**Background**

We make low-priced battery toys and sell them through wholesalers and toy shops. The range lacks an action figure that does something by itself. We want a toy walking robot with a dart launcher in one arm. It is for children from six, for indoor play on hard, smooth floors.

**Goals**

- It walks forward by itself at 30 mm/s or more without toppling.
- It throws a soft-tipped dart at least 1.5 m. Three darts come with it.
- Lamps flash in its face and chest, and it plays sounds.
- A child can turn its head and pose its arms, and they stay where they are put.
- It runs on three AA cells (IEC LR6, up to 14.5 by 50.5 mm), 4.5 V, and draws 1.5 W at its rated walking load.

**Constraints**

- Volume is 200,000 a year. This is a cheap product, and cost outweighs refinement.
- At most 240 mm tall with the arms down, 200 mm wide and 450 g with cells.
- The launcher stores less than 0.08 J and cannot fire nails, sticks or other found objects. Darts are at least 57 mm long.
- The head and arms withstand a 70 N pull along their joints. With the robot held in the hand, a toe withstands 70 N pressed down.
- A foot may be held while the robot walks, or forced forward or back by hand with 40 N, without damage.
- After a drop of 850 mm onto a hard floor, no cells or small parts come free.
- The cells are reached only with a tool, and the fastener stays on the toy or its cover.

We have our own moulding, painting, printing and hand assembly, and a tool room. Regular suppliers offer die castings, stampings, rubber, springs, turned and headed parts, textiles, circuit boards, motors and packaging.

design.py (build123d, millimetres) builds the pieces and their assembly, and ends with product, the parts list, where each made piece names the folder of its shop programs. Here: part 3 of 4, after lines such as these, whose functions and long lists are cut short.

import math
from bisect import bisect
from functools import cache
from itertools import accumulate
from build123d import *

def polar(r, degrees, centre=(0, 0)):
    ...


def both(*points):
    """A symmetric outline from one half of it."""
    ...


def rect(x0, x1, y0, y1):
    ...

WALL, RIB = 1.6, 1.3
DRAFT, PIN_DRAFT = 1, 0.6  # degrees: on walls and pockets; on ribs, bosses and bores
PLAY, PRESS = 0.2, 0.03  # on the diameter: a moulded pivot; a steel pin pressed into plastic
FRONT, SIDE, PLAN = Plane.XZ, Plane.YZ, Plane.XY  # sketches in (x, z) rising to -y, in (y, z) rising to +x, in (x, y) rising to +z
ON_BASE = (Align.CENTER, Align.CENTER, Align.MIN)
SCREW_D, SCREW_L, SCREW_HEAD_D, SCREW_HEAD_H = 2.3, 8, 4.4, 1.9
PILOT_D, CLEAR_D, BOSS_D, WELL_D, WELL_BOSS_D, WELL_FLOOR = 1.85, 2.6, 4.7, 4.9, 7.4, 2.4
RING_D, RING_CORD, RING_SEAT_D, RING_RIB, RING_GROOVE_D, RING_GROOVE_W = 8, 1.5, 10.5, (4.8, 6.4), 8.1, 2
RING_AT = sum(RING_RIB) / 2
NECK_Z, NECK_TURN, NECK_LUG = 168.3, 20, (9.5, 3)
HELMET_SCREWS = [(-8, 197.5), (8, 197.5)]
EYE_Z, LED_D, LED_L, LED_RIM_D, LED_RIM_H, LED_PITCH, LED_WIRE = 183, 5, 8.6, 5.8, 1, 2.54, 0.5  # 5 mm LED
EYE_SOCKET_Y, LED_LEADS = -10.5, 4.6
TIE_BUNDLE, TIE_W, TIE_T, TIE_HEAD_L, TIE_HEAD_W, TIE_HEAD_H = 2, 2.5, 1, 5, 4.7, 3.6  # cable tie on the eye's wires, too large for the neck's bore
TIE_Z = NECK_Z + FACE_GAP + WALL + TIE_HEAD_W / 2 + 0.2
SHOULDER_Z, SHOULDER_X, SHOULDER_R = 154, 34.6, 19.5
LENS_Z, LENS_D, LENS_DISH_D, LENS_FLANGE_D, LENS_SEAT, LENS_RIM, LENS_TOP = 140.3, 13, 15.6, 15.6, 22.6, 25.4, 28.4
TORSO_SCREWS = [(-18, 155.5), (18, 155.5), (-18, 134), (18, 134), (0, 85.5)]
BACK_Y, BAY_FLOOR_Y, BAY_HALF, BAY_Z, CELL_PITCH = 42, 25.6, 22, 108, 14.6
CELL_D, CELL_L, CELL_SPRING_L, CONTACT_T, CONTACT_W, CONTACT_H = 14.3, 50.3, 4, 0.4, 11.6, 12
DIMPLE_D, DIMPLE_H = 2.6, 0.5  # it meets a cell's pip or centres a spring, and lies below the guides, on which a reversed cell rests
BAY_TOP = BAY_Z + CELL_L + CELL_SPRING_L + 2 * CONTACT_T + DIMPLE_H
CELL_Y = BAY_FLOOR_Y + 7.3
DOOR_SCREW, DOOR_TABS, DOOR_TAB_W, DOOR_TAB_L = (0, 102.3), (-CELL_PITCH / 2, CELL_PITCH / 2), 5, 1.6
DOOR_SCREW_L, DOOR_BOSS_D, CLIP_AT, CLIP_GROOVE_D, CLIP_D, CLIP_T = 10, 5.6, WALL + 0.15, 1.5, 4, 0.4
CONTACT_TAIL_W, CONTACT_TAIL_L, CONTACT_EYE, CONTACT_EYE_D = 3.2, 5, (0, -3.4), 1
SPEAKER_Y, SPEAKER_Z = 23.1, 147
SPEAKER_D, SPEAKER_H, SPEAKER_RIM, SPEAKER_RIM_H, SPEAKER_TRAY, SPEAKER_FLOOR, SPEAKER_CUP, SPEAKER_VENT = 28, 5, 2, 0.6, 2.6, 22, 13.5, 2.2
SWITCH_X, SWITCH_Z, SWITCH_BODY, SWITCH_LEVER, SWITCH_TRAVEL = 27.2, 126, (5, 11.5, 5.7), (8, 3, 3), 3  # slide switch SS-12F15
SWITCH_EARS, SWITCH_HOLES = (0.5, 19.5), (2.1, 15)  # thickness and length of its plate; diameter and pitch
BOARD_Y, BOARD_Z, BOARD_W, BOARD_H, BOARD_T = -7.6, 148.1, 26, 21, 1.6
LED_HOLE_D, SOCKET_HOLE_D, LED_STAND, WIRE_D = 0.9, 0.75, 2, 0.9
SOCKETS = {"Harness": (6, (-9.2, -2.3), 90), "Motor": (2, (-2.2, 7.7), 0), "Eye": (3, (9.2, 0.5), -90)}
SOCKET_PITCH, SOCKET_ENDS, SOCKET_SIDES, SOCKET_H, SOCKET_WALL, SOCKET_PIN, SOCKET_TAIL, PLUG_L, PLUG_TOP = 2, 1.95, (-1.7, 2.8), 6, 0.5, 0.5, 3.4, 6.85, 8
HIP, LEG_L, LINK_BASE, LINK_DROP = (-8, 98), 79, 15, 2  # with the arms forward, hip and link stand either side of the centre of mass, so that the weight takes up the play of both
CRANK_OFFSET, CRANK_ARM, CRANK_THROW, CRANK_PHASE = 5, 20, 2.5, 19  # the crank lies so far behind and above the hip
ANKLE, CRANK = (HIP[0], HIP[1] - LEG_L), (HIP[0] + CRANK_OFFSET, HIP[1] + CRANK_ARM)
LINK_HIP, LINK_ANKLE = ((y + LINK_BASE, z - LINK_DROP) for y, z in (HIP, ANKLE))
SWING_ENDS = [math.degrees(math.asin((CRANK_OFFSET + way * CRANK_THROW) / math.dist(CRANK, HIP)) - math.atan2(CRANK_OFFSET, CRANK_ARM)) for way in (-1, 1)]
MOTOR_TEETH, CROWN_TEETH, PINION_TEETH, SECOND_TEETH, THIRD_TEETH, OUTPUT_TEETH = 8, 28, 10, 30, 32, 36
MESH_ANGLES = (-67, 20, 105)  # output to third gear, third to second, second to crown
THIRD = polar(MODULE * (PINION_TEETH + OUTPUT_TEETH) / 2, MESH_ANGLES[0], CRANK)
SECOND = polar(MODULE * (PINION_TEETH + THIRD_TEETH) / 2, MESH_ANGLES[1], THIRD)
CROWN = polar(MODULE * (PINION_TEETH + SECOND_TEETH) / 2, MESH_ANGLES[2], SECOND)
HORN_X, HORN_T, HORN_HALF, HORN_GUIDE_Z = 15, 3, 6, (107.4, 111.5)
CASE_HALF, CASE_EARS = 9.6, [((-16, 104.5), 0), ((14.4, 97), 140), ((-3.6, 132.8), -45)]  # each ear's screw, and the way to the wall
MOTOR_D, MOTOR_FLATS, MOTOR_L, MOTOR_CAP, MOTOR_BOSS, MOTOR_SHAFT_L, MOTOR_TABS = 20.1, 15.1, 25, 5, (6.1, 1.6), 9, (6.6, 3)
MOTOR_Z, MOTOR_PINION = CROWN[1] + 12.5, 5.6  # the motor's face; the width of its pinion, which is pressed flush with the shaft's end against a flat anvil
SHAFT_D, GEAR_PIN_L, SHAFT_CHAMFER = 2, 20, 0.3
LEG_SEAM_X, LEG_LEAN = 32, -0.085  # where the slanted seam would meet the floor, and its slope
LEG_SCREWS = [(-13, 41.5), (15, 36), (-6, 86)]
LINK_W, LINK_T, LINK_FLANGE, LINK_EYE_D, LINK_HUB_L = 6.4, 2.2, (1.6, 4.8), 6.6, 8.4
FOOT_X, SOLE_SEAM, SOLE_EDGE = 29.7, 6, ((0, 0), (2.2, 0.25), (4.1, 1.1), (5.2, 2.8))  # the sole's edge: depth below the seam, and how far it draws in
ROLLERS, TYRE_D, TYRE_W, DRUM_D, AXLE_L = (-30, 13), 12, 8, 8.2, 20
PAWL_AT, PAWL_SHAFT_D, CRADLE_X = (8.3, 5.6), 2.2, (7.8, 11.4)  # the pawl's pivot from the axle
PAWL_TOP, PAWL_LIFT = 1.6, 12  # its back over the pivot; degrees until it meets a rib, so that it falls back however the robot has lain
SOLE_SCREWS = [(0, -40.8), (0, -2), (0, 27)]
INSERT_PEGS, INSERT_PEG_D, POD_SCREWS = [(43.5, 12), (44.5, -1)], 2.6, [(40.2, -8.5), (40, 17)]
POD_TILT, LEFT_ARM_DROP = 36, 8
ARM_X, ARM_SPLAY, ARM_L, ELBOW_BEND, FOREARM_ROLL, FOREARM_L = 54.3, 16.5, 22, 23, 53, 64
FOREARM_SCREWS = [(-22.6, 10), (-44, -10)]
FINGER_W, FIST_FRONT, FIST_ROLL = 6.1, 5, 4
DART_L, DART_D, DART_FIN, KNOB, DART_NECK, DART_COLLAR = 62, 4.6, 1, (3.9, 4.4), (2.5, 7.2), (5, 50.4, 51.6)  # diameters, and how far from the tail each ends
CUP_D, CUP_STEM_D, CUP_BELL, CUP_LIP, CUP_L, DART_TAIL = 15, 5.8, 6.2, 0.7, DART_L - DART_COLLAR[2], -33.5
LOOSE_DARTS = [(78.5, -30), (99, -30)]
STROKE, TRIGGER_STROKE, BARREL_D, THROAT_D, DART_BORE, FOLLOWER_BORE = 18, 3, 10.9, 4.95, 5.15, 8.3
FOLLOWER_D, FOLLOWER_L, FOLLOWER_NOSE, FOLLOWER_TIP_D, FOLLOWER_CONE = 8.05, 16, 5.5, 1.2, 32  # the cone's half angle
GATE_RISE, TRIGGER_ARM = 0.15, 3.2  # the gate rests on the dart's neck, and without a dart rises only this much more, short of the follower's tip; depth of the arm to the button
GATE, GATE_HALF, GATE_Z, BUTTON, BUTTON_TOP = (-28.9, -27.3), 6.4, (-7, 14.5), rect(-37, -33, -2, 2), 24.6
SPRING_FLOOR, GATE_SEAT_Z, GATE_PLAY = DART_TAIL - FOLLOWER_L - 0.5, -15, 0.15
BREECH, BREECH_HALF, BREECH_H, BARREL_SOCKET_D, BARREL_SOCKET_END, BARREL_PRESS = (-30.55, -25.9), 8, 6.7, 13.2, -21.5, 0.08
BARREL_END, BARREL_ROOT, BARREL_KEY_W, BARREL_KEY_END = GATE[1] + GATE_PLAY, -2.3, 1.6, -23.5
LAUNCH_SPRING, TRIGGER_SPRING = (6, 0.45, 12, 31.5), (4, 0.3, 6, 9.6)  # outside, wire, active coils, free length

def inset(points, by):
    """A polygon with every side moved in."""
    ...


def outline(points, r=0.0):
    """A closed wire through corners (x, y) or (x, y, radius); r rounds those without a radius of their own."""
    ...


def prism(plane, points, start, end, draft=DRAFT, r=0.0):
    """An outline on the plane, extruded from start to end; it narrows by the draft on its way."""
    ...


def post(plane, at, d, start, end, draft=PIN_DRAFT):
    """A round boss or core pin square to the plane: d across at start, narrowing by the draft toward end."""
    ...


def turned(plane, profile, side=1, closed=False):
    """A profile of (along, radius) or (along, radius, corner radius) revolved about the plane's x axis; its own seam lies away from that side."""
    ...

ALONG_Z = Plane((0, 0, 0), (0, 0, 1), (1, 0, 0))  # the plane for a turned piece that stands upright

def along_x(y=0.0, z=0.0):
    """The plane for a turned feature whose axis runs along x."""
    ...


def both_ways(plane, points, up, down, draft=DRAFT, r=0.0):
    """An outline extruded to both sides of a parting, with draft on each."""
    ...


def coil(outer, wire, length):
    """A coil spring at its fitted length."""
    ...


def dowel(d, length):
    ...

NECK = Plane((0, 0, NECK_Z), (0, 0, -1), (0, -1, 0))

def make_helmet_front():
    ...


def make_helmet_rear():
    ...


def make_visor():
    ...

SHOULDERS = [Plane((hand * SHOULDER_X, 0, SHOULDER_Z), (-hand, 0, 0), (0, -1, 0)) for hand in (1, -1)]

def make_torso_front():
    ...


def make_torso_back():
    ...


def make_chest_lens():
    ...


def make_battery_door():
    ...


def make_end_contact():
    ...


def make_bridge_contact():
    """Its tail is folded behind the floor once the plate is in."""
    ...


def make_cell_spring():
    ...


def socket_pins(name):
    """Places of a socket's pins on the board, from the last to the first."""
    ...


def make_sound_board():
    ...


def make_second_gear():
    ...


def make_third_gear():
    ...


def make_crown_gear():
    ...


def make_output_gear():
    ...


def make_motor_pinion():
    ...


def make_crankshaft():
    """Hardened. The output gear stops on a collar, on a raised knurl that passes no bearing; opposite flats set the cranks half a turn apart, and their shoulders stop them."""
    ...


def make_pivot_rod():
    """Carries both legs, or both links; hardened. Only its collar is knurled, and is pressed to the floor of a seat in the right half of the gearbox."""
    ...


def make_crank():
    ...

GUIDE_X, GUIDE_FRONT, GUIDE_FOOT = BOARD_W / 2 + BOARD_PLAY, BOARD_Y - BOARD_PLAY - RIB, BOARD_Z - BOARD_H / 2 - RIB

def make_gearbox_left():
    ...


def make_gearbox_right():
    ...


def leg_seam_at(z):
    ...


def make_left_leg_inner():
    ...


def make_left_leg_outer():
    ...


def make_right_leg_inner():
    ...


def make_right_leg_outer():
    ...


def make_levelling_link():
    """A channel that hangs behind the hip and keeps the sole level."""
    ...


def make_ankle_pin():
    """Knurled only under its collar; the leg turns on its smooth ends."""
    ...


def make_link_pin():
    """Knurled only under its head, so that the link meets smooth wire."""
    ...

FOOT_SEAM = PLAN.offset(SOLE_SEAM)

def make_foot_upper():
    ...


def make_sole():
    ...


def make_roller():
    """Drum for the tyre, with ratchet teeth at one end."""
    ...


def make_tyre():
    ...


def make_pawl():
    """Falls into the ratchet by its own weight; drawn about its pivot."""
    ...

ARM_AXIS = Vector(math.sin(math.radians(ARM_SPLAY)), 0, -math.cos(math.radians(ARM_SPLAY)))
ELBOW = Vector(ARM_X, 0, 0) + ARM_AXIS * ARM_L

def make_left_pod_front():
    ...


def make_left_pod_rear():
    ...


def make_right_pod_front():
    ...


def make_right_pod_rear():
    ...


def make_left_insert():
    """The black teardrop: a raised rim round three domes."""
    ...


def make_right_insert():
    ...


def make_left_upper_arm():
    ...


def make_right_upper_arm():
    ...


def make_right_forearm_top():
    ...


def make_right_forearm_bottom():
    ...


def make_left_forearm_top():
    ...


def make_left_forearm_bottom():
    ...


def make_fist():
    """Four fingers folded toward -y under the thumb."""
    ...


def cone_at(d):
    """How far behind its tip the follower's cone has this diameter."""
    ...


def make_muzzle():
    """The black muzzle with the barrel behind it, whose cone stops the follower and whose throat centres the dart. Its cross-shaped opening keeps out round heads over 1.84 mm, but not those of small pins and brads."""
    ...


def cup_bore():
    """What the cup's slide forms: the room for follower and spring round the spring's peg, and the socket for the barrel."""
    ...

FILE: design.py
def make_spring_cup():
    barrel, slot = BARREL_D / 2, rect(GATE[0] - GATE_PLAY, GATE[1] + GATE_PLAY, -GATE_HALF - GATE_PLAY, GATE_HALF + GATE_PLAY)
    notch = rect(BARREL_KEY_END, BARREL_SOCKET_END + 1, -BARREL_KEY_W / 2 - 0.1, BARREL_KEY_W / 2 + 0.1)
    with BuildPart() as cup:
        add(turned(along_x(), [(SPRING_FLOOR - 1.5, barrel - 0.2), (BREECH[0] + 0.5, barrel), (BREECH[0] + 0.5, BARREL_SOCKET_D / 2), (BARREL_SOCKET_END, BARREL_SOCKET_D / 2)]))
        add(both_ways(PLAN, rect(*BREECH, -BREECH_HALF, BREECH_HALF), BREECH_H, BREECH_H, r=0.8))
        add([cup_bore(), both_ways(PLAN, slot, 8, 8, -PIN_DRAFT), prism(PLAN, notch, -8, 8, 0)], mode=Mode.SUBTRACT)
    return cup.part


def make_follower():
    """Hollow for the spring. Its tip passes over the risen gate and its cone pushes the gate aside (1.8 N against the gate spring's 1.2), so only a knob can hold it cocked, be it a dart's or the head of a small pin, and a plain rod or stick cannot."""
    r, bore, rear, seat = FOLLOWER_D / 2, LAUNCH_SPRING[0] / 2 + 0.05, DART_TAIL - FOLLOWER_L, DART_TAIL - FOLLOWER_NOSE
    with BuildPart() as follower:
        add(turned(along_x(), [(DART_TAIL, 0), (DART_TAIL, FOLLOWER_TIP_D / 2), (DART_TAIL - cone_at(FOLLOWER_D - 0.2), r - 0.1), (rear, r), (rear, bore + 0.1), (seat, bore), (seat, 2), (seat + 2.6, 0.5), (seat + 2.6, 0)]))
    return follower.part


def make_trigger():
    """The button, and the gate whose window's lower edge lies in the dart's neck."""
    (rear, front), (low, high), window = GATE, GATE_Z, FOLLOWER_BORE / 2 + 0.15
    with BuildPart() as trigger:
        with BuildSketch(SIDE.offset(rear)):
            add(Face(outline(both((1.3, low - 2.5), (1.3, low), (GATE_HALF, low), (GATE_HALF, high - TRIGGER_ARM), (4.2, high)))))
            with Locations((0, TRIGGER_STROKE)):
                Circle(window, mode=Mode.SUBTRACT)
        extrude(amount=front - rear)
        add(prism(SIDE, rect(-2, 2, high - TRIGGER_ARM, high), rear, BUTTON[1][0], 0))
        add(prism(SIDE, [(-1.95, high - TRIGGER_ARM + 0.05), (1.95, high - TRIGGER_ARM + 0.05), (1.95, BUTTON_TOP, 1), (-1.95, BUTTON_TOP, 1)], BUTTON[1][0], BUTTON[0][0], 0))
    return trigger.part


def make_launch_spring():
    return coil(*LAUNCH_SPRING[:2], DART_TAIL - FOLLOWER_NOSE - SPRING_FLOOR)


def make_trigger_spring():
    return coil(*TRIGGER_SPRING[:2], GATE_Z[0] - GATE_SEAT_Z)


@cache
def make_dart_shaft():
    """Four ribs right to the tail, with a knob and neck for the gate, and a barbed head that the cup is moulded over."""
    (knob, knob_end), (neck, neck_end), (collar, start, end) = KNOB, DART_NECK, DART_COLLAR
    with BuildPart() as shaft:
        add(turned(along_x(), [(0, 1.3), (1, knob / 2), (knob_end, knob / 2), (knob_end, neck / 2), (neck_end, neck / 2), (neck_end + 1.8, DART_D / 2), (start, DART_D / 2), (start, collar / 2),
                               (end, collar / 2), (end, 1.2), (end + 2.4, 1.2), (end + 2.4, 1.8), (end + 4, 1.7), (end + 5.2, 0.8)]))
        flutes = [rect(*sorted((y * DART_FIN / 2, y * 4)), *sorted((z * DART_FIN / 2, z * 4))) for y in (1, -1) for z in (1, -1)]
        add([prism(SIDE, flute, -1, start - 0.6, 0) for flute in flutes], mode=Mode.SUBTRACT)
    return shaft.part


def make_suction_cup():
    """Drawn from the collar of the shaft."""
    stem, rim = CUP_STEM_D / 2, CUP_D / 2
    with BuildPart() as cup:
        add(turned(along_x(), [(0, stem), (CUP_BELL, stem, 1), (CUP_L - 2, rim - 1.9, 8), (CUP_L - CUP_LIP, rim), (CUP_L, rim), (CUP_L, rim - CUP_LIP), (CUP_L - 2.2, rim - 4, 8), (CUP_BELL + 1, 0), (0, 0)], closed=True))
        add(Pos(-DART_COLLAR[2], 0, 0) * make_dart_shaft(), mode=Mode.SUBTRACT)
    return cup.part


# ---------------------------------------------------------------- bought parts

def make_screw(length=SCREW_L, *groove):
    with BuildPart() as screw:
        r, head = SCREW_D / 2, SCREW_HEAD_D / 2
        add(turned(ALONG_Z, [(-length, 0.25), (1.84 - length, r), *groove, (0, r), (0, head), (1.1, head), (SCREW_HEAD_H, 1.45)]))
        with Locations((0, 0, SCREW_HEAD_H)):
            for angle in (0, 90):
                Box(2.2, 0.5, 2, rotation=(0, 0, angle), mode=Mode.SUBTRACT)
    return screw.part


def make_door_screw():
    low, r, neck = -CLIP_AT - CLIP_T - 0.05, SCREW_D / 2, CLIP_GROOVE_D / 2
    return make_screw(DOOR_SCREW_L, (low, r), (low, neck), (-CLIP_AT, neck), (-CLIP_AT, r))


def make_door_clip():
    with BuildPart() as clip:
        with BuildSketch():
            Circle(CLIP_D / 2)
            Circle(CLIP_GROOVE_D / 2, mode=Mode.SUBTRACT)
            Rectangle(CLIP_D, 0.85 * CLIP_GROOVE_D, align=(Align.MIN, Align.CENTER), mode=Mode.SUBTRACT)
        extrude(amount=CLIP_T)
    return clip.part


def socket_outline(ways, by=0.0):
    half = SOCKET_PITCH * (ways - 1) / 2 + SOCKET_ENDS
    return inset(rect(-half, half, *SOCKET_SIDES), by)


def socket_key(ways, grow=0.0):
    half = SOCKET_PITCH * (ways - 1) / 2 - 0.5 + grow
    return prism(PLAN, rect(-half, half, SOCKET_SIDES[0] - grow, 0), 2 - grow, PLUG_TOP - 1, 0)


def make_socket(ways):
    """The shroud, with the window for the plug's key, and the solder tails."""
    with BuildPart() as socket:
        add(prism(PLAN, socket_outline(ways), 0, SOCKET_H, 0))
        add([prism(PLAN, socket_outline(ways, SOCKET_WALL), PLUG_TOP - PLUG_L, PLUG_TOP, 0), socket_key(ways, 0.05)], mode=Mode.SUBTRACT)
        with GridLocations(SOCKET_PITCH, 0, ways, 1):
            Box(SOCKET_PIN, SOCKET_PIN, SOCKET_TAIL, align=(Align.CENTER, Align.CENTER, Align.MAX))
    return socket.part


def make_plug(ways):
    """Drawn as it sits in its socket."""
    with BuildPart() as plug:
        add([prism(PLAN, socket_outline(ways, SOCKET_WALL - PRESS / 2), PLUG_TOP - PLUG_L, PLUG_TOP, 0), prism(PLAN, socket_outline(ways, 0.05), PLUG_TOP - 1, PLUG_TOP, 0), socket_key(ways)])
        with Locations((0, 0, PLUG_TOP)), GridLocations(SOCKET_PITCH, 0, ways, 1):
            Box(1.4, 1.8, 3, mode=Mode.SUBTRACT)
    return plug.part


def make_gear_pin():
    return dowel(SHAFT_D, GEAR_PIN_L)


def make_roller_axle():
    return dowel(SHAFT_D, AXLE_L)


def make_friction_ring():
    with BuildPart() as ring:
        Torus((RING_D + RING_CORD) / 2, RING_CORD / 2)
    return ring.part


def make_cell():
    with BuildPart() as cell:
        Cylinder(CELL_D / 2, CELL_L - 1.2, align=ON_BASE)
        chamfer(cell.edges().filter_by(GeomType.CIRCLE), 0.4)
        Cylinder(2.55, CELL_L, align=ON_BASE)
    return cell.part


def make_motor():
    with BuildPart() as motor:
        for shrink, top, length in ((0, 0, MOTOR_L - MOTOR_CAP), (1, MOTOR_CAP - MOTOR_L, MOTOR_CAP)):  # can and end cap
            with BuildSketch(PLAN.offset(top)):
                Circle((MOTOR_D - shrink) / 2)
                Rectangle(MOTOR_D, MOTOR_FLATS - shrink, mode=Mode.INTERSECT)
            extrude(amount=-length)
        fillet(motor.faces().sort_by(Axis.Z)[-1].edges(), 0.9)
        add([post(PLAN, (0, 0), MOTOR_BOSS[0], 0, MOTOR_BOSS[1], 0), post(PLAN, (0, 0), MOTOR_BOSS[0], -MOTOR_L, -MOTOR_L - 1.5, 0)])
        with Locations(*[(way * MOTOR_TABS[0], 0, -MOTOR_L - MOTOR_TABS[1] / 2) for way in (1, -1)]):
            Box(0.4, 2, MOTOR_TABS[1])
        Cylinder(SHAFT_D / 2 + 0.02, 5.2, mode=Mode.SUBTRACT)
    return motor.part


def make_motor_shaft():
    with BuildPart() as shaft:
        add(post(PLAN, (0, 0), SHAFT_D, -2.5, MOTOR_SHAFT_L, 0))
        chamfer(shaft.edges().group_by(Axis.Z)[-1], 0.2)
    return shaft.part


def make_motor_capacitor():
    """A ceramic disc whose leads lie on the motor's tabs; drawn about the motor's axis."""
    with BuildPart() as capacitor:
        with Locations((0, 5.2)):
            Cylinder(2, 1.2)
        add(prism(PLAN, both((0, 5), (MOTOR_TABS[0] - 0.25, 5), (MOTOR_TABS[0] - 0.25, 1), (MOTOR_TABS[0] + 0.25, 1), (MOTOR_TABS[0] + 0.25, 5.5), (0, 5.5))[1:-1], -0.25, 0.25, 0))
    return capacitor.part


def make_led():
    with BuildPart() as led:
        Cylinder(LED_D / 2 - 0.04, LED_L, align=ON_BASE)
        fillet(led.edges().group_by(Axis.Z)[-1], LED_D / 2 - 0.2)
        Cylinder(LED_RIM_D / 2, LED_RIM_H, align=ON_BASE)
        with Locations(*[(way * LED_PITCH / 2, 0, -LED_LEADS / 2) for way in (1, -1)]):
            Box(LED_WIRE, LED_WIRE, LED_LEADS)
    return led.part


def make_cable_tie():
    r = TIE_BUNDLE / 2
    with BuildPart() as tie:
        with Locations((-r - TIE_T / 2, 0, -r - TIE_HEAD_H / 2)):
            Box(TIE_HEAD_L, TIE_HEAD_W, TIE_HEAD_H)
            fillet(tie.edges().filter_by(Axis.Z), TIE_HEAD_L / 5)
            fillet(tie.faces().sort_by(Axis.Z)[0].edges(), TIE_T / 3)
            Box(TIE_T * 2, TIE_W + 0.6, TIE_HEAD_H, mode=Mode.SUBTRACT)  # the slot for the tail
            Box(TIE_T, TIE_W, TIE_HEAD_H)  # the tail, cut flush
        with BuildSketch(Plane.XZ):  # the strap leaves the head sideways and comes back down into it
            Circle(r + TIE_T)
            with Locations((-(r + TIE_T) / 2, -(r + TIE_T) / 2)):
                Rectangle(r + TIE_T, r + TIE_T)
            Circle(r, mode=Mode.SUBTRACT)
            with Locations((-r / 2, -r / 2)):
                Rectangle(r, r, mode=Mode.SUBTRACT)
        extrude(amount=TIE_W / 2, both=True)
    return tie.part


def make_speaker_basket():
    a, b, g = SPEAKER_D / 2 - SPEAKER_RIM - 0.8, SPEAKER_FLOOR / 2, -SPEAKER_RIM_H
    with BuildPart() as basket:
        with BuildSketch(Plane.XZ):  # 0.5 mm sheet, pressed to a tray with a flat rim
            with BuildLine():
                Polyline((0, -SPEAKER_TRAY), (b, -SPEAKER_TRAY), (a, g), (SPEAKER_D / 2, g), (SPEAKER_D / 2, g - 0.5), (a + 0.5, g - 0.5), (b + 0.4, -SPEAKER_TRAY - 0.5), (0, -SPEAKER_TRAY - 0.5), close=True)
            make_face()
        revolve(axis=Axis.Z)
        with PolarLocations((SPEAKER_CUP + SPEAKER_FLOOR) / 4, 6):
            Cylinder(SPEAKER_VENT / 2, 100, mode=Mode.SUBTRACT)
        with Locations((0, 0, -SPEAKER_H)):
            Cylinder(SPEAKER_CUP / 2, SPEAKER_H - SPEAKER_TRAY, align=(Align.CENTER, Align.CENTER, Align.MIN))  # the magnet in its cup
        fillet(basket.edges().group_by(Axis.Z)[0], 0.5)
    return basket.part


def make_speaker_cone():
    a, g, c = SPEAKER_D / 2 - SPEAKER_RIM, -SPEAKER_RIM_H, SPEAKER_CUP * 0.36
    roll, low = 0.07 * SPEAKER_D, -SPEAKER_TRAY + 0.6
    with BuildPart() as cone:
        with BuildSketch(Plane.XZ):  # rim, roll, cone and dome: one curve drawn twice, 0.25 mm apart
            with BuildLine():
                for up in (0, 0.25):
                    Line((a - 0.02, g + up), (a - 0.8, g + up))
                    ThreePointArc((a - 0.8, g + up), (a - 0.8 - roll / 2, g + up + 0.1 * roll), (a - 0.8 - roll, g + up))
                    Line((a - 0.8 - roll, g + up), (c, low + up))
                    ThreePointArc((c, low + up), (c / 2, low + up + 0.19 * c), (0, low + up + 0.25 * c))
                Line((a - 0.02, g), (a - 0.02, g + 0.25))
                Line((0, low + 0.25 * c), (0, low + 0.25 * c + 0.25))
            make_face()
        revolve(axis=Axis.Z)
    return cone.part


def make_speaker_gasket():
    with BuildPart() as gasket:
        Cylinder(SPEAKER_D / 2, SPEAKER_RIM_H, align=(Align.CENTER, Align.CENTER, Align.MAX))
        Cylinder(SPEAKER_D / 2 - SPEAKER_RIM, SPEAKER_RIM_H, align=(Align.CENTER, Align.CENTER, Align.MAX), mode=Mode.SUBTRACT)
    return gasket.part


def make_speaker_terminals():
    wide = (SPEAKER_FLOOR - SPEAKER_CUP) / 2 - 0.6
    with BuildPart() as terminals:
        with Locations((0, -(SPEAKER_FLOOR + SPEAKER_CUP) / 4, -SPEAKER_TRAY - 0.5)):
            Box(SPEAKER_CUP * 0.38, wide, 0.6, align=(Align.CENTER, Align.CENTER, Align.MAX))
        with Locations((-SPEAKER_CUP * 0.1, -(SPEAKER_FLOOR + SPEAKER_CUP) / 4, -SPEAKER_TRAY - 1.1), (SPEAKER_CUP * 0.1, -(SPEAKER_FLOOR + SPEAKER_CUP) / 4, -SPEAKER_TRAY - 1.1)):
            Cylinder(min(wide, SPEAKER_CUP * 0.2) * 0.4, 0.2, align=(Align.CENTER, Align.CENTER, Align.MAX))  # solder
    return terminals.part


def make_switch_body():
    deep, long, high = SWITCH_BODY
    with BuildPart() as body:
        with Locations((-deep / 2, 0, 0)):
            Box(deep, long, high)
        with BuildSketch(SIDE):
            RectangleRounded(SWITCH_EARS[1], high, 1)
            with GridLocations(SWITCH_HOLES[1], 0, 2, 1):
                Circle(SWITCH_HOLES[0] / 2, mode=Mode.SUBTRACT)
        extrude(amount=-SWITCH_EARS[0])
        Box(2, SWITCH_LEVER[1] + SWITCH_TRAVEL, SWITCH_LEVER[2] + 0.1, mode=Mode.SUBTRACT)
        with Locations(*[(-deep - 1.5, k * SWITCH_TRAVEL, 0) for k in (-1, 0, 1)]):
            Box(3, 1.2, 0.4)
    return body.part


def make_switch_knob():
    out, long, high = SWITCH_LEVER
    with BuildPart() as knob:
        with Locations((out / 2 - 0.48, SWITCH_TRAVEL / 2, 0)):
            Box(out + 0.96, long, high)
        chamfer(knob.edges().group_by(Axis.X)[-1], 0.4)
    return knob.part



FLIP = Rot(180, 0, 0)


def opposite(place):
    """The same place on the robot's right, for a piece that is symmetric about its own XZ plane."""
    plane, across = Plane(place), lambda v: (-v.X, v.Y, v.Z)
    return Plane(across(plane.origin), across(plane.x_dir), across(plane.z_dir)).location


def swung(y, z, degrees):
    return Pos(0, y, z) * Rot(degrees, 0, 0) * Pos(0, -y, -z)


def crosswise(at, x=0.0, degrees=0.0):
    """Puts a piece's z axis along x, through the place (y, z)."""
    return SIDE.location * Pos(*at, x) * Rot(0, 0, degrees)


def screws_in(plane, places, depth=WELL_FLOOR):
    return [plane.location * Pos(*at, -depth) * FLIP for at in places]


def point(place, *local):
    return [round(v, 3) for v in (place * Pos(*(local or (0, 0, 0)))).position]


def heading(place, *local):
    return [round(v, 5) for v in (Location((0, 0, 0), place.orientation) * Pos(*local)).position]


def meshed(phase, line, wheel):
    """How far a pinion is turned, so that it meshes with the wheel on that line of centres."""
    return line + 180 + 180 / PINION_TEETH - (phase - line) * wheel / PINION_TEETH


OUTPUT_PHASE = 90 - CRANK_PHASE
THIRD_PHASE = meshed(OUTPUT_PHASE, MESH_ANGLES[0], OUTPUT_TEETH)
SECOND_PHASE = meshed(THIRD_PHASE, MESH_ANGLES[1], THIRD_TEETH)
CROWN_PHASE = meshed(SECOND_PHASE, MESH_ANGLES[2], SECOND_TEETH)
PINION_PHASE = 180 + 180 / MOTOR_TEETH + (CROWN_PHASE - 90) * CROWN_TEETH / MOTOR_TEETH
MOTOR_AT = Pos(0, CROWN[0], MOTOR_Z) * FLIP

CRANK_PINS = {hand: polar(CRANK_THROW, OUTPUT_PHASE + 90 + 90 * hand, CRANK) for hand in (1, -1)}
SWING = {hand: math.degrees(math.asin(CRANK_OFFSET / math.dist((y, z), HIP)) - math.atan2(y - HIP[0], z - HIP[1])) for hand, (y, z) in CRANK_PINS.items()}
HIP_X = LEG_SEAM_X + LEG_LEAN * HIP[1]
LEG_AT = {hand: swung(*HIP, angle) for hand, angle in SWING.items()}
FOOT_AT = {hand: Pos(hand * FOOT_X, *(a - b for a, b in zip(polar(LEG_L, angle - 90, HIP), ANKLE))) for hand, angle in SWING.items()}
LINK_AT = {hand: FOOT_AT[hand] * crosswise(LINK_ANKLE, -hand * LINK_HUB_L / 2, angle) * Rot(0, 90 - 90 * hand, 0) for hand, angle in SWING.items()}
ROLLER_AT = [FOOT_AT[hand] * crosswise((y, TYRE_D / 2)) for hand in (1, -1) for y in ROLLERS]
LEG_SCREW_AT = [place for at in LEG_SCREWS for place in screws_in(leg_seam_at(at[1]), [at])]

POD_AT = {hand: Pos(0, 0, SHOULDER_Z) * Rot(drop - POD_TILT, 0, 0) for hand, drop in ((1, LEFT_ARM_DROP), (-1, 0))}
ARM_AT = Plane(ELBOW, ARM_AXIS * polar(1, ELBOW_BEND)[0] - Vector(0, polar(1, ELBOW_BEND)[1], 0), ARM_AXIS.cross(Vector(0, 1, 0))).location
FOREARM_AT = ARM_AT * Rot(FOREARM_ROLL, 0, 0) * Pos(FOREARM_L, 0, 0)
LEFT_FOREARM, LAUNCHER = POD_AT[1] * FOREARM_AT, POD_AT[-1] * opposite(FOREARM_AT)
DART_AT = [LAUNCHER * Pos(DART_TAIL, 0, 0), *(Pos(*at) * Rot(0, -90, 0) for at in LOOSE_DARTS)]
ALONG_X = Rot(0, 90, 0)

BOARD_AT = Plane((0, BOARD_Y, BOARD_Z), (-1, 0, 0), (0, 1, 0)).location
SOCKET_AT = {name: BOARD_AT * Pos(*middle) * Rot(0, 0, turn) * FLIP for name, (_, middle, turn) in SOCKETS.items()}
DOOR_SCREW_AT = screws_in(FRONT, [DOOR_SCREW], BACK_Y)[0]
SPEAKER_AT = Plane((0, SPEAKER_Y, SPEAKER_Z), (0, 0, -1), (0, 1, 0)).location
SWITCH_AT = Pos(SWITCH_X, 0, SWITCH_Z)
EYE_AT = FRONT.location * Pos(0, EYE_Z, -EYE_SOCKET_Y - LED_RIM_H)
BAY_ENDS = {-1: Pos(0, BAY_FLOOR_Y, BAY_Z), 1: Pos(0, BAY_FLOOR_Y, BAY_TOP) * Rot(0, 180, 0)}


if __name__ == "__main__":
    screw, ring, cell, led, cell_spring = make_screw(), make_friction_ring(), make_cell(), make_led(), make_cell_spring()
    end_contact, bridge_contact, gear_pin, crank, link = make_end_contact(), make_bridge_contact(), make_gear_pin(), make_crank(), make_levelling_link()
    foot_upper, sole, ankle_pin, link_pin = make_foot_upper(), make_sole(), make_ankle_pin(), make_link_pin()
    roller, tyre, roller_axle, pawl = make_roller(), make_tyre(), make_roller_axle(), make_pawl()
    pivot_rod, dart_shaft, suction_cup = make_pivot_rod(), make_dart_shaft(), make_suction_cup()
    cell_foot, cell_head = BAY_Z + CONTACT_T, BAY_TOP - CONTACT_T

    assembly = Compound(children=[
        Pos() * make_torso_back(),  # Torso back-1
        Pos() * make_torso_front(),  # Torso front-1
        FRONT.location * Pos(0, LENS_Z) * make_chest_lens(),  # Chest lens-1
        Pos() * make_battery_door(),  # Battery door-1
        *[BAY_ENDS[way] * Pos(CELL_PITCH, 0, 0) * end_contact for way in (-1, 1)],  # End contact
        *[BAY_ENDS[way] * Pos(-CELL_PITCH / 2, 0, 0) * bridge_contact for way in (1, -1)],  # Bridge contact
        *[Pos(k * CELL_PITCH, CELL_Y, cell_head - CELL_SPRING_L if k else cell_foot) * cell_spring for k in (1, 0, -1)],  # Cell spring
        *[Pos(k * CELL_PITCH, CELL_Y, cell_foot + DIMPLE_H + CELL_L if k else cell_head - DIMPLE_H - CELL_L) * Rot(180 * k, 0, 0) * cell for k in (1, 0, -1)],  # Cell
        SPEAKER_AT * make_speaker_basket(),  # Speaker basket-1
        SPEAKER_AT * make_speaker_cone(),  # Speaker cone-1
        SPEAKER_AT * make_speaker_gasket(),  # Speaker gasket-1
        SPEAKER_AT * make_speaker_terminals(),  # Speaker terminals-1
        SWITCH_AT * make_switch_body(),  # Slide switch-1
        SWITCH_AT * make_switch_knob(),  # Switch knob-1
        BOARD_AT * make_sound_board(),  # Sound board-1
        SOCKET_AT["Harness"] * make_socket(SOCKETS["Harness"][0]),  # Harness socket-1
        SOCKET_AT["Harness"] * make_plug(SOCKETS["Harness"][0]),  # Harness plug-1
        SOCKET_AT["Motor"] * make_socket(SOCKETS["Motor"][0]),  # Motor socket-1
        SOCKET_AT["Motor"] * make_plug(SOCKETS["Motor"][0]),  # Motor plug-1
        SOCKET_AT["Eye"] * make_socket(SOCKETS["Eye"][0]),  # Eye socket-1
        SOCKET_AT["Eye"] * make_plug(SOCKETS["Eye"][0]),  # Eye plug-1
        FRONT.location * Pos(0, LENS_Z, LED_STAND - BOARD_Y) * led,  # Chest LED-1
        *[place * screw for place in screws_in(FRONT, TORSO_SCREWS)],  # Torso screw
        DOOR_SCREW_AT * make_door_screw(),  # Door screw-1
        DOOR_SCREW_AT * Pos(0, 0, -CLIP_AT - CLIP_T - 0.025) * make_door_clip(),  # Door clip-1

        Pos() * make_helmet_front(),  # Helmet front-1
        Pos() * make_helmet_rear(),  # Helmet rear-1
        Pos() * make_visor(),  # Visor-1
        EYE_AT * led,  # Eye LED-1
        Pos(0, 0, TIE_Z) * Rot(90, 0, 0) * make_cable_tie(),  # Cable tie-1
        *[place * screw for place in screws_in(FRONT, HELMET_SCREWS)],  # Helmet screw
        *[seat.location * Pos(RING_AT, 0, 0) * ALONG_X * ring for seat in (NECK, *SHOULDERS)],  # Friction ring

        Pos() * make_gearbox_right(),  # Gearbox right-1
        Pos() * make_gearbox_left(),  # Gearbox left-1
        *[crosswise(at, WELL_FLOOR) * screw for at, _ in CASE_EARS],  # Gearbox screw
        MOTOR_AT * make_motor(),  # Motor-1
        MOTOR_AT * make_motor_shaft(),  # Motor shaft-1
        Pos(0, CROWN[0], MOTOR_Z + MOTOR_L + MOTOR_TABS[1] - 0.7) * make_motor_capacitor(),  # Motor capacitor-1
        Pos(0, CROWN[0], MOTOR_Z - MOTOR_SHAFT_L) * Rot(0, 0, PINION_PHASE) * make_motor_pinion(),  # Motor pinion-1
        *[crosswise(at, -GEAR_PIN_L / 2) * gear_pin for at in (CROWN, SECOND, THIRD)],  # Gear pin
        crosswise(CROWN, 0, CROWN_PHASE) * make_crown_gear(),  # Crown gear-1
        crosswise(SECOND, 0, SECOND_PHASE) * make_second_gear(),  # Second gear-1
        crosswise(THIRD, 0, THIRD_PHASE) * make_third_gear(),  # Third gear-1
        crosswise(CRANK, 0, OUTPUT_PHASE) * make_output_gear(),  # Output gear-1
        crosswise(CRANK, 0, OUTPUT_PHASE + 180) * make_crankshaft(),  # Crankshaft-1
        crosswise(CRANK, 0, OUTPUT_PHASE + 180) * crank,  # Crank-1
        crosswise(CRANK, 0, OUTPUT_PHASE) * FLIP * crank,  # Crank-2
        *[crosswise(at) * pivot_rod for at in (HIP, LINK_HIP)],  # Pivot rod

        LEG_AT[1] * make_left_leg_inner(),  # Left leg inner-1
        LEG_AT[1] * make_left_leg_outer(),  # Left leg outer-1
        LEG_AT[-1] * make_right_leg_inner(),  # Right leg inner-1
        LEG_AT[-1] * make_right_leg_outer(),  # Right leg outer-1
        *[LEG_AT[hand] * (place if hand > 0 else opposite(place)) * screw for hand in (1, -1) for place in LEG_SCREW_AT],  # Leg screw
        *[place * link for place in LINK_AT.values()],  # Levelling link
        *[place * foot_upper for place in FOOT_AT.values()],  # Foot upper
        *[place * sole for place in FOOT_AT.values()],  # Sole
        *[foot * place * screw for foot in FOOT_AT.values() for place in screws_in(FOOT_SEAM, SOLE_SCREWS)],  # Sole screw
        *[place * crosswise(ANKLE) * Rot(0, 90 - 90 * hand, 0) * ankle_pin for hand, place in FOOT_AT.items()],  # Ankle pin
        *[place * crosswise(LINK_ANKLE) * Rot(0, 90 - 90 * hand, 0) * link_pin for hand, place in FOOT_AT.items()],  # Link pin
        *[place * roller for place in ROLLER_AT],  # Roller
        *[place * tyre for place in ROLLER_AT],  # Tyre
        *[place * Pos(0, 0, -AXLE_L / 2) * roller_axle for place in ROLLER_AT],  # Roller axle
        *[place * Pos(*PAWL_AT) * pawl for place in ROLLER_AT],  # Pawl

        POD_AT[1] * make_left_pod_front(),  # Left pod front-1
        POD_AT[1] * make_left_pod_rear(),  # Left pod rear-1
        POD_AT[1] * make_left_insert(),  # Left insert-1
        POD_AT[-1] * make_right_pod_front(),  # Right pod front-1
        POD_AT[-1] * make_right_pod_rear(),  # Right pod rear-1
        POD_AT[-1] * make_right_insert(),  # Right insert-1
        *[POD_AT[hand] * place * screw for hand in (1, -1) for place in screws_in(FRONT, [(hand * x, z) for x, z in POD_SCREWS])],  # Pod screw
        POD_AT[1] * ARM_AT * make_left_upper_arm(),  # Left upper arm-1
        POD_AT[-1] * opposite(ARM_AT) * FLIP * make_right_upper_arm(),  # Right upper arm-1
        LEFT_FOREARM * make_left_forearm_top(),  # Left forearm top-1
        LEFT_FOREARM * make_left_forearm_bottom(),  # Left forearm bottom-1
        LEFT_FOREARM * Rot(FIST_ROLL, 0, 0) * make_fist(),  # Fist-1
        LAUNCHER * make_right_forearm_top(),  # Right forearm top-1
        LAUNCHER * make_right_forearm_bottom(),  # Right forearm bottom-1
        *[arm * place * screw for arm, way in ((LEFT_FOREARM, -1), (LAUNCHER, 1)) for place in screws_in(PLAN, [(x, way * y) for x, y in FOREARM_SCREWS])],  # Forearm screw
        LAUNCHER * make_muzzle(),  # Muzzle-1
        LAUNCHER * make_spring_cup(),  # Spring cup-1
        LAUNCHER * Pos(SPRING_FLOOR, 0, 0) * ALONG_X * make_launch_spring(),  # Launch spring-1
        LAUNCHER * make_follower(),  # Follower-1

        LAUNCHER * make_trigger(),  # Trigger-1
        LAUNCHER * Pos(sum(GATE) / 2, 0, GATE_SEAT_Z) * make_trigger_spring(),  # Trigger spring-1
        *[place * dart_shaft for place in DART_AT],  # Dart shaft
        *[place * Pos(DART_COLLAR[2], 0, 0) * suction_cup for place in DART_AT],  # Suction cup
    ])

    def named(name, *numbers):
        return [f"{name}-{k}" for k in numbers or (1,)]

    def made(material, finish, *names):
        return {name: {"folder": name.lower().replace(" ", "_"), "material": material, "finish": finish} for name in names}

    def put(copies, way, travel, **more):
        return {"put": copies if isinstance(copies, list) else [copies], "from": list(way), "travel": travel, **more}

    def group(name, first, *steps):
        return {"group": name, "steps": [{"put": first if isinstance(first, list) else [first]}, *steps]}

    def hinge(name, on, at, axis=(1, 0, 0), **more):
        return {"name": name, "type": "hinge", "on": on, "moves": name, "at": list(at), "axis": list(axis), **more}

    def slide(name, on, at, axis, travel, **more):
        return {"name": name, "type": "slide", "on": on, "moves": name, "at": list(at), "axis": list(axis), "range": travel, **more}

    def wire(colour, *through):
        return {"d": WIRE_D, "finish": f"{colour} plastic", "through": [[*(body or ["torso"]), [round(v, 2) for v in at], list(way)] for at, way, *body in through]}

    def plug_end(name, k):
        """Where a wire leaves that way of a plug."""
        return point(BOARD_AT, *socket_pins(name)[k], 1.5 - PLUG_TOP), AHEAD

    def round_guide(k):
        """A wire of the harness turns back round the board's left guide, and runs between the screw bosses into the back shell."""
        (x, y, z), _ = start = plug_end("Harness", k)
        flank = GUIDE_X + RIB + 2
        return [start, ((x, y - 1.5, z), AHEAD), (((x + flank) / 2, y - 1.5 - (flank - x) / 2, z), LEFT), ((flank, y - 1.5, z), BEHIND), ((flank, -4, z), BEHIND)]

    UP, DOWN, LEFT, RIGHT, AHEAD, BEHIND = (0, 0, 1), (0, 0, -1), (1, 0, 0), (-1, 0, 0), (0, -1, 0), (0, 1, 0)
    SIDES = [("left", "Left", 1, 1), ("right", "Right", -1, 2)]  # name, hand, and the number of its copies
    WHEELS = [(f"{side} {end}", side, 2 * n - 1 + k) for side, _, _, n in SIDES for k, end in enumerate(("front", "rear"))]
    GEARS = [("third gear", "Third gear-1", THIRD), ("second gear", "Second gear-1", SECOND), ("crown gear", "Crown gear-1", CROWN)]
    MOTOR, SWITCH = "small brushed DC motor 130, 6 V, 12500 rpm", "slide switch SS-12F15, SPDT, 0.5 A, lever 8"  # on 4.5 V the motor idles at 9400 rpm
    SPEAKER = "small loudspeaker 28 x 5, 32 ohm, 0.25 W"
    STRIDE, DART_FLIGHT = round(2 * LEG_L * CRANK_THROW / CRANK_ARM), 60
    aim, lift = heading(LAUNCHER, 1, 0, 0), heading(LAUNCHER, 0, 0, 1)
    gate_down = {"Trigger-1": [-TRIGGER_STROKE * v for v in lift]}
    tab_z, tail_y = MOTOR_Z + MOTOR_L + MOTOR_TABS[1] - 0.6, BAY_FLOOR_Y + CONTACT_EYE[1]
    switch_pins, lead_y = SWITCH_X - SWITCH_BODY[0] - 2.6, EYE_SOCKET_Y + LED_RIM_H + LED_LEADS - 0.4

    def leg_steps(side, name, hand, n):
        outward, inward, pair = (hand, 0, 0), (-hand, 0, 0), (2 * n - 1, 2 * n)
        return [*(group(f"roller {k}", f"Roller-{k}", put(f"Tyre-{k}", RIGHT, 15), put(f"Roller axle-{k}", RIGHT, 22)) for k in pair),
                group(f"{side} sole", f"Sole-{n}", *(put(f"@roller {k}", UP, 20) for k in pair), put(named("Pawl", *pair), UP, 15)),
                group(f"{side} foot", f"Foot upper-{n}", put(f"Levelling link-{n}", UP, 20), put([f"Ankle pin-{n}", f"Link pin-{n}"], outward, 45),
                      put(f"@{side} sole", DOWN, 25), put(named("Sole screw", 3 * n - 2, 3 * n - 1, 3 * n), DOWN, 15)),
                group(f"{side} leg", f"{name} leg inner-1", put(f"@{side} foot", outward, 50), put(f"{name} leg outer-1", outward, 35), put(named("Leg screw", 3 * n - 2, 3 * n - 1, 3 * n), inward, 35))]

    def arm_steps(side, name, hand, n, forearm, *inside):
        top, front = heading(forearm, 0, 0, 1), heading(POD_AT[hand], 0, -1, 0)
        return [group(f"{side} forearm", f"{name} forearm bottom-1", *(put(copy, top, 35) for copy in (*inside, f"{name} upper arm-1", f"{name} forearm top-1")),
                      put(named("Forearm screw", 2 * n - 1, 2 * n), heading(forearm, 0, 0, -1), 30)),
                group(f"{side} pod", f"{name} pod front-1", put(f"{name} insert-1", front, 15)),
                group(f"{side} arm", f"{name} pod rear-1", put(f"@{side} forearm", front, 60), put(f"@{side} pod", front, 40), put(named("Pod screw", 2 * n - 1, 2 * n), heading(POD_AT[hand], 0, 1, 0), 35),
                      put(f"Friction ring-{n + 1}", (-hand, 0, 0), 10))]

    product = {
        "name": "Toy walking robot with dart launcher",
        "yearly": 200000,
        "pieces": {
            **made("ABS", "white plastic", "Torso front", "Torso back", "Battery door", "Helmet front", "Helmet rear", "Gearbox left", "Gearbox right", "Levelling link", "Foot upper", "Sole", "Spring cup",
                   *(f"{hand} {shell}" for hand in ("Left", "Right") for shell in ("leg inner", "leg outer", "pod front", "pod rear", "forearm top", "forearm bottom"))),
            **made("ABS", "black plastic", "Left insert", "Right insert", "Muzzle", "Fist"),
            **made("PC", "black plastic", "Visor", "Chest lens"),
            **made("ABS", "#b4b6ba paint", "Left upper arm", "Right upper arm"),
            **made("acetal (POM)", "white plastic", "Motor pinion", "Crown gear", "Second gear", "Third gear", "Output gear", "Crank", "Roller", "Pawl", "Follower", "Trigger"),
            **made("rubber NR", "black rubber", "Tyre"),
            **made("PP", "#85878b plastic", "Dart shaft"),
            **made("TPE", "#ff5a14 plastic", "Suction cup"),
            **made("cold-heading steel C10C", "nickel", "Ankle pin", "Link pin"),
            **made("bolt steel 23MnB4", "nickel", "Crankshaft", "Pivot rod"),
            **made("steel DC01", "nickel", "End contact"),
            "Bridge contact": {"folder": "bridge_contact", "material": "steel DC01", "finish": "nickel", "set": True},
            **made("spring steel", "nickel", "Cell spring"),
            **made("spring steel", "steel", "Launch spring", "Trigger spring"),
            **made("FR4", "green plastic", "Sound board"),
            **{f"{name} screw": {"bought": f"TAPPING {SCREW_D}x{SCREW_L}"} for name in ("Torso", "Helmet", "Gearbox", "Leg", "Sole", "Pod", "Forearm")},
            "Door screw": {"bought": f"captive thread-forming screw {SCREW_D} x {DOOR_SCREW_L}, groove {CLIP_GROOVE_D}", "material": "steel", "finish": "zinc steel", "grams": 0.5,
                           "threads": [{"male": True, "d": SCREW_D, "pitch": -1, "from": [0, 0, -CLIP_AT - CLIP_T - 0.05], "to": [0, 0, -DOOR_SCREW_L]}]},
            "Door clip": {"bought": f"DIN6799 {CLIP_GROOVE_D}"},
            **{f"{name} {half}": {"bought": f"JST PH {half}, {ways} ways, 2 mm pitch, 2 A", "material": "pa66", "finish": "natural white nylon", "grams": round(0.06 * ways, 2)}
               for name, (ways, _, _) in SOCKETS.items() for half in ("socket", "plug")},
            **{name: {"bought": f"ISO2338 {SHAFT_D}x{length}"} for name, length in (("Gear pin", GEAR_PIN_L), ("Roller axle", AXLE_L))},
            "Friction ring": {"bought": f"ORING {RING_D}x{RING_CORD}"},
            "Cell": {"bought": "CELL AA"},
            "Chest LED": {"bought": f"LED {LED_D}"},
            "Eye LED": {"bought": f"LED {LED_D}"},
            "Motor": {"bought": MOTOR, "material": "steel", "finish": "zinc steel", "grams": 16.6},
            "Motor shaft": {"bought": MOTOR, "material": "steel", "finish": "steel", "grams": 0.3},
            "Motor capacitor": {"bought": "ceramic disc capacitor 100 nF 50 V", "material": "ceramic", "finish": "#c8862c plastic", "grams": 0.1},
            "Speaker basket": {"bought": SPEAKER, "material": "zinc steel", "finish": "zinc steel", "grams": 5.2},
            "Speaker cone": {"bought": SPEAKER, "material": "paper or polyester film", "finish": "black", "grams": 0.16, "flexible": True},
            "Speaker gasket": {"bought": SPEAKER, "material": "grey board", "finish": "grey", "grams": 0.08},
            "Speaker terminals": {"bought": SPEAKER, "material": "epoxy board with solder pads", "finish": "green", "grams": 0.03},
            "Cable tie": {"bought": "cable tie 2.5 x 100, nylon, 80 N", "material": "pa66", "finish": "natural white nylon", "grams": 0.3},
            "Slide switch": {"bought": SWITCH, "material": "steel", "finish": "zinc steel", "grams": 0.6},
            "Switch knob": {"bought": SWITCH, "material": "acetal (POM)", "finish": "#d81820 plastic", "grams": 0.1},
        },
        "bodies": {
            "torso": ["Torso back-1"],
            "neck": ["Helmet front-1", "Helmet rear-1", "Visor-1", "Eye LED-1", "Cable tie-1", *named("Helmet screw", 1, 2), "Friction ring-1"],
            "switch": ["Switch knob-1"],
            "motor": ["Motor shaft-1", "Motor pinion-1"],
            **{name: [copy] for name, copy, _ in GEARS},
            "crank": ["Crankshaft-1", "Output gear-1", *named("Crank", 1, 2)],
            **{f"{side} hip": [f"{name} leg inner-1", f"{name} leg outer-1", *named("Leg screw", 3 * n - 2, 3 * n - 1, 3 * n)] for side, name, _, n in SIDES},
            **{f"{side} link": [f"Levelling link-{n}"] for side, _, _, n in SIDES},
            **{f"{side} ankle": [f"Foot upper-{n}", f"Sole-{n}", f"Ankle pin-{n}", f"Link pin-{n}", *named("Sole screw", 3 * n - 2, 3 * n - 1, 3 * n), *named("Roller axle", 2 * n - 1, 2 * n)] for side, _, _, n in SIDES},
            **{f"{name} roller": [f"Roller-{k}", f"Tyre-{k}"] for name, _, k in WHEELS},
            **{f"{name} pawl": [f"Pawl-{k}"] for name, _, k in WHEELS},
            **{f"{side} shoulder": [*(f"{name} {shell}-1" for shell in ("pod front", "pod rear", "insert", "forearm top", "forearm bottom")), *named("Pod screw", 2 * n - 1, 2 * n), f"{name} upper arm-1", f"Friction ring-{n + 1}",
                                    *named("Forearm screw", 2 * n - 1, 2 * n), *(["Fist-1"] if hand > 0 else ["Muzzle-1", "Spring cup-1", "Launch spring-1", "Trigger spring-1"])] for side, name, hand, n in SIDES},
            "trigger": ["Trigger-1"],
            "launcher": ["Follower-1"],
            "dart": ["Dart shaft-1", "Suction cup-1"],
        },
        "joins": [
            ["Visor-1", "Helmet front-1", "glue"], ["Eye LED-1", "Visor-1", "glue"], ["Chest lens-1", "Torso front-1", "glue"], ["Speaker gasket-1", "Torso back-1", "glue"],
            ["Chest LED-1", "Sound board-1", "solder"], ["Motor capacitor-1", "Motor-1", "solder"], ["Muzzle-1", "Spring cup-1", "press"],
            *(join for name in SOCKETS for join in ([f"{name} socket-1", "Sound board-1", "solder"], [f"{name} plug-1", f"{name} socket-1", "press"])),
            *([f"End contact-{k}", "Torso back-1", "press"] for k in (1, 2)),  # barbed, and tethered by the wire in its eye
            *([f"Bridge contact-{k}", "Torso back-1", "stake"] for k in (1, 2)),  # barbed, and its tail is folded over
            *([f"Cell spring-{k}", plate, "solder"] for k, plate in enumerate(("Bridge contact-1", "Bridge contact-2", "End contact-2"), 1)),
            *([rod, "Gearbox right-1", "press"] for rod in named("Pivot rod", 1, 2)),
            ["Motor pinion-1", "Motor shaft-1", "press"], *([hub, "Crankshaft-1", "press"] for hub in ("Output gear-1", *named("Crank", 1, 2))),
            *([f"{pin} pin-{n}", f"Foot upper-{n}", "press"] for pin in ("Ankle", "Link") for n in (1, 2)),
            *([f"Tyre-{k}", f"Roller-{k}", "press"] for _, _, k in WHEELS),
            *([f"{name} insert-1", f"{name} pod front-1", "glue"] for _, name, _, _ in SIDES),
            *([f"Suction cup-{k}", f"Dart shaft-{k}", "overmould"] for k in (1, 2, 3)),
        ],
        "joints": [
            hinge("crank", "torso", (0, *CRANK)),
            *(hinge(name, "torso", (0, *at)) for name, _, at in GEARS),
            hinge("motor", "torso", (0, CROWN[0], MOTOR_Z), UP),
            *(joint for side, _, hand, _ in SIDES for low, high in [[round(end + 0.02 * way - SWING[hand], 2) for end, way in zip(SWING_ENDS, (-1, 1))]] for joint in (
                hinge(f"{side} hip", "torso", (hand * HIP_X, *HIP), range=[low, high]), hinge(f"{side} link", "torso", (hand * HIP_X, *LINK_HIP), range=[low, high]),
                hinge(f"{side} ankle", f"{side} hip", point(FOOT_AT[hand], 0, *ANKLE), range=[-high, -low]))),
            *(joint for name, side, k in WHEELS for joint in (
                hinge(f"{name} roller", f"{side} ankle", point(ROLLER_AT[k - 1])), hinge(f"{name} pawl", f"{side} ankle", point(ROLLER_AT[k - 1], *PAWL_AT, 0), range=[-PAWL_LIFT, 0]))),
            hinge("neck", "torso", (0, 0, NECK_Z), UP, range=[-NECK_TURN, NECK_TURN], holds_by=["Friction ring-1", "Torso back-1"]),
            *(hinge(f"{side} shoulder", "torso", (hand * SHOULDER_X, 0, SHOULDER_Z), holds_by=[f"Friction ring-{n + 1}", "Torso back-1"]) for side, _, hand, n in SIDES),
            slide("switch", "torso", point(SWITCH_AT), AHEAD, [0, SWITCH_TRAVEL], holds_by=["Switch knob-1", "Slide switch-1"]),
            slide("trigger", "right shoulder", point(LAUNCHER, sum(GATE) / 2, 0, 0), heading(LAUNCHER, 0, 0, -1), [0, TRIGGER_STROKE]),
            slide("launcher", "right shoulder", point(DART_AT[0]), aim, [0, STROKE], after={"trigger": TRIGGER_STROKE}),
            slide("dart", "launcher", point(DART_AT[0]), aim, [0, DART_FLIGHT], after={"trigger": TRIGGER_STROKE, "launcher": STROKE}, comes_out=True, holds_by=["Trigger-1", "Dart shaft-1"]),
        ],
        "stops": [{"joint": "neck", "at": NECK_TURN, "between": ["Helmet rear-1", "Torso back-1"]}, {"joint": "neck", "at": -NECK_TURN, "between": ["Helmet front-1", "Torso front-1"]},
                  {"joint": "launcher", "at": STROKE, "between": ["Follower-1", "Muzzle-1"]},
                  *({"joint": f"{name} pawl", "at": -PAWL_LIFT, "between": [f"Pawl-{k}", f"Foot upper-{(k + 1) // 2}"]} for name, _, k in WHEELS)],
        "loops": [loop for side, _, hand, _ in SIDES for loop in (
            {"between": [f"{side} hip", "crank"], "type": "slot", "at": [hand * (HORN_X + HORN_T / 2), *CRANK_PINS[hand]], "axis": LEFT, "along": heading(LEG_AT[hand], 0, 0, 1)},
            {"between": [f"{side} link", f"{side} ankle"], "at": point(FOOT_AT[hand], 0, *LINK_ANKLE), "axis": LEFT})],
        "couples": [
            {"follows": "third gear", "drive": "crank", "ratio": -OUTPUT_TEETH / PINION_TEETH, "between": ["Third gear-1", "Output gear-1"]},
            {"follows": "second gear", "drive": "third gear", "ratio": -THIRD_TEETH / PINION_TEETH, "between": ["Second gear-1", "Third gear-1"]},
            {"follows": "crown gear", "drive": "second gear", "ratio": -SECOND_TEETH / PINION_TEETH, "between": ["Crown gear-1", "Second gear-1"]},
            {"follows": "motor", "drive": "crown gear", "ratio": CROWN_TEETH / MOTOR_TEETH, "between": ["Motor pinion-1", "Crown gear-1"]},
        ],
        "followers": [{"joint": f"{name} pawl", "between": [f"Pawl-{k}", f"Roller-{k}"], "toward": 1} for name, _, k in WHEELS],
        "rolls": {"along": AHEAD, "wheels": [[f"{name} roller", f"Tyre-{k}"] for name, _, k in WHEELS]},
        "springs": [{"copy": "Launch spring-1", "from": ["right shoulder", point(LAUNCHER, SPRING_FLOOR, 0, 0)], "to": ["launcher", point(LAUNCHER, DART_TAIL - FOLLOWER_NOSE, 0, 0)]},
                    {"copy": "Trigger spring-1", "from": ["right shoulder", point(LAUNCHER, sum(GATE) / 2, 0, GATE_SEAT_Z)], "to": ["trigger", point(LAUNCHER, sum(GATE) / 2, 0, GATE_Z[0])]}],
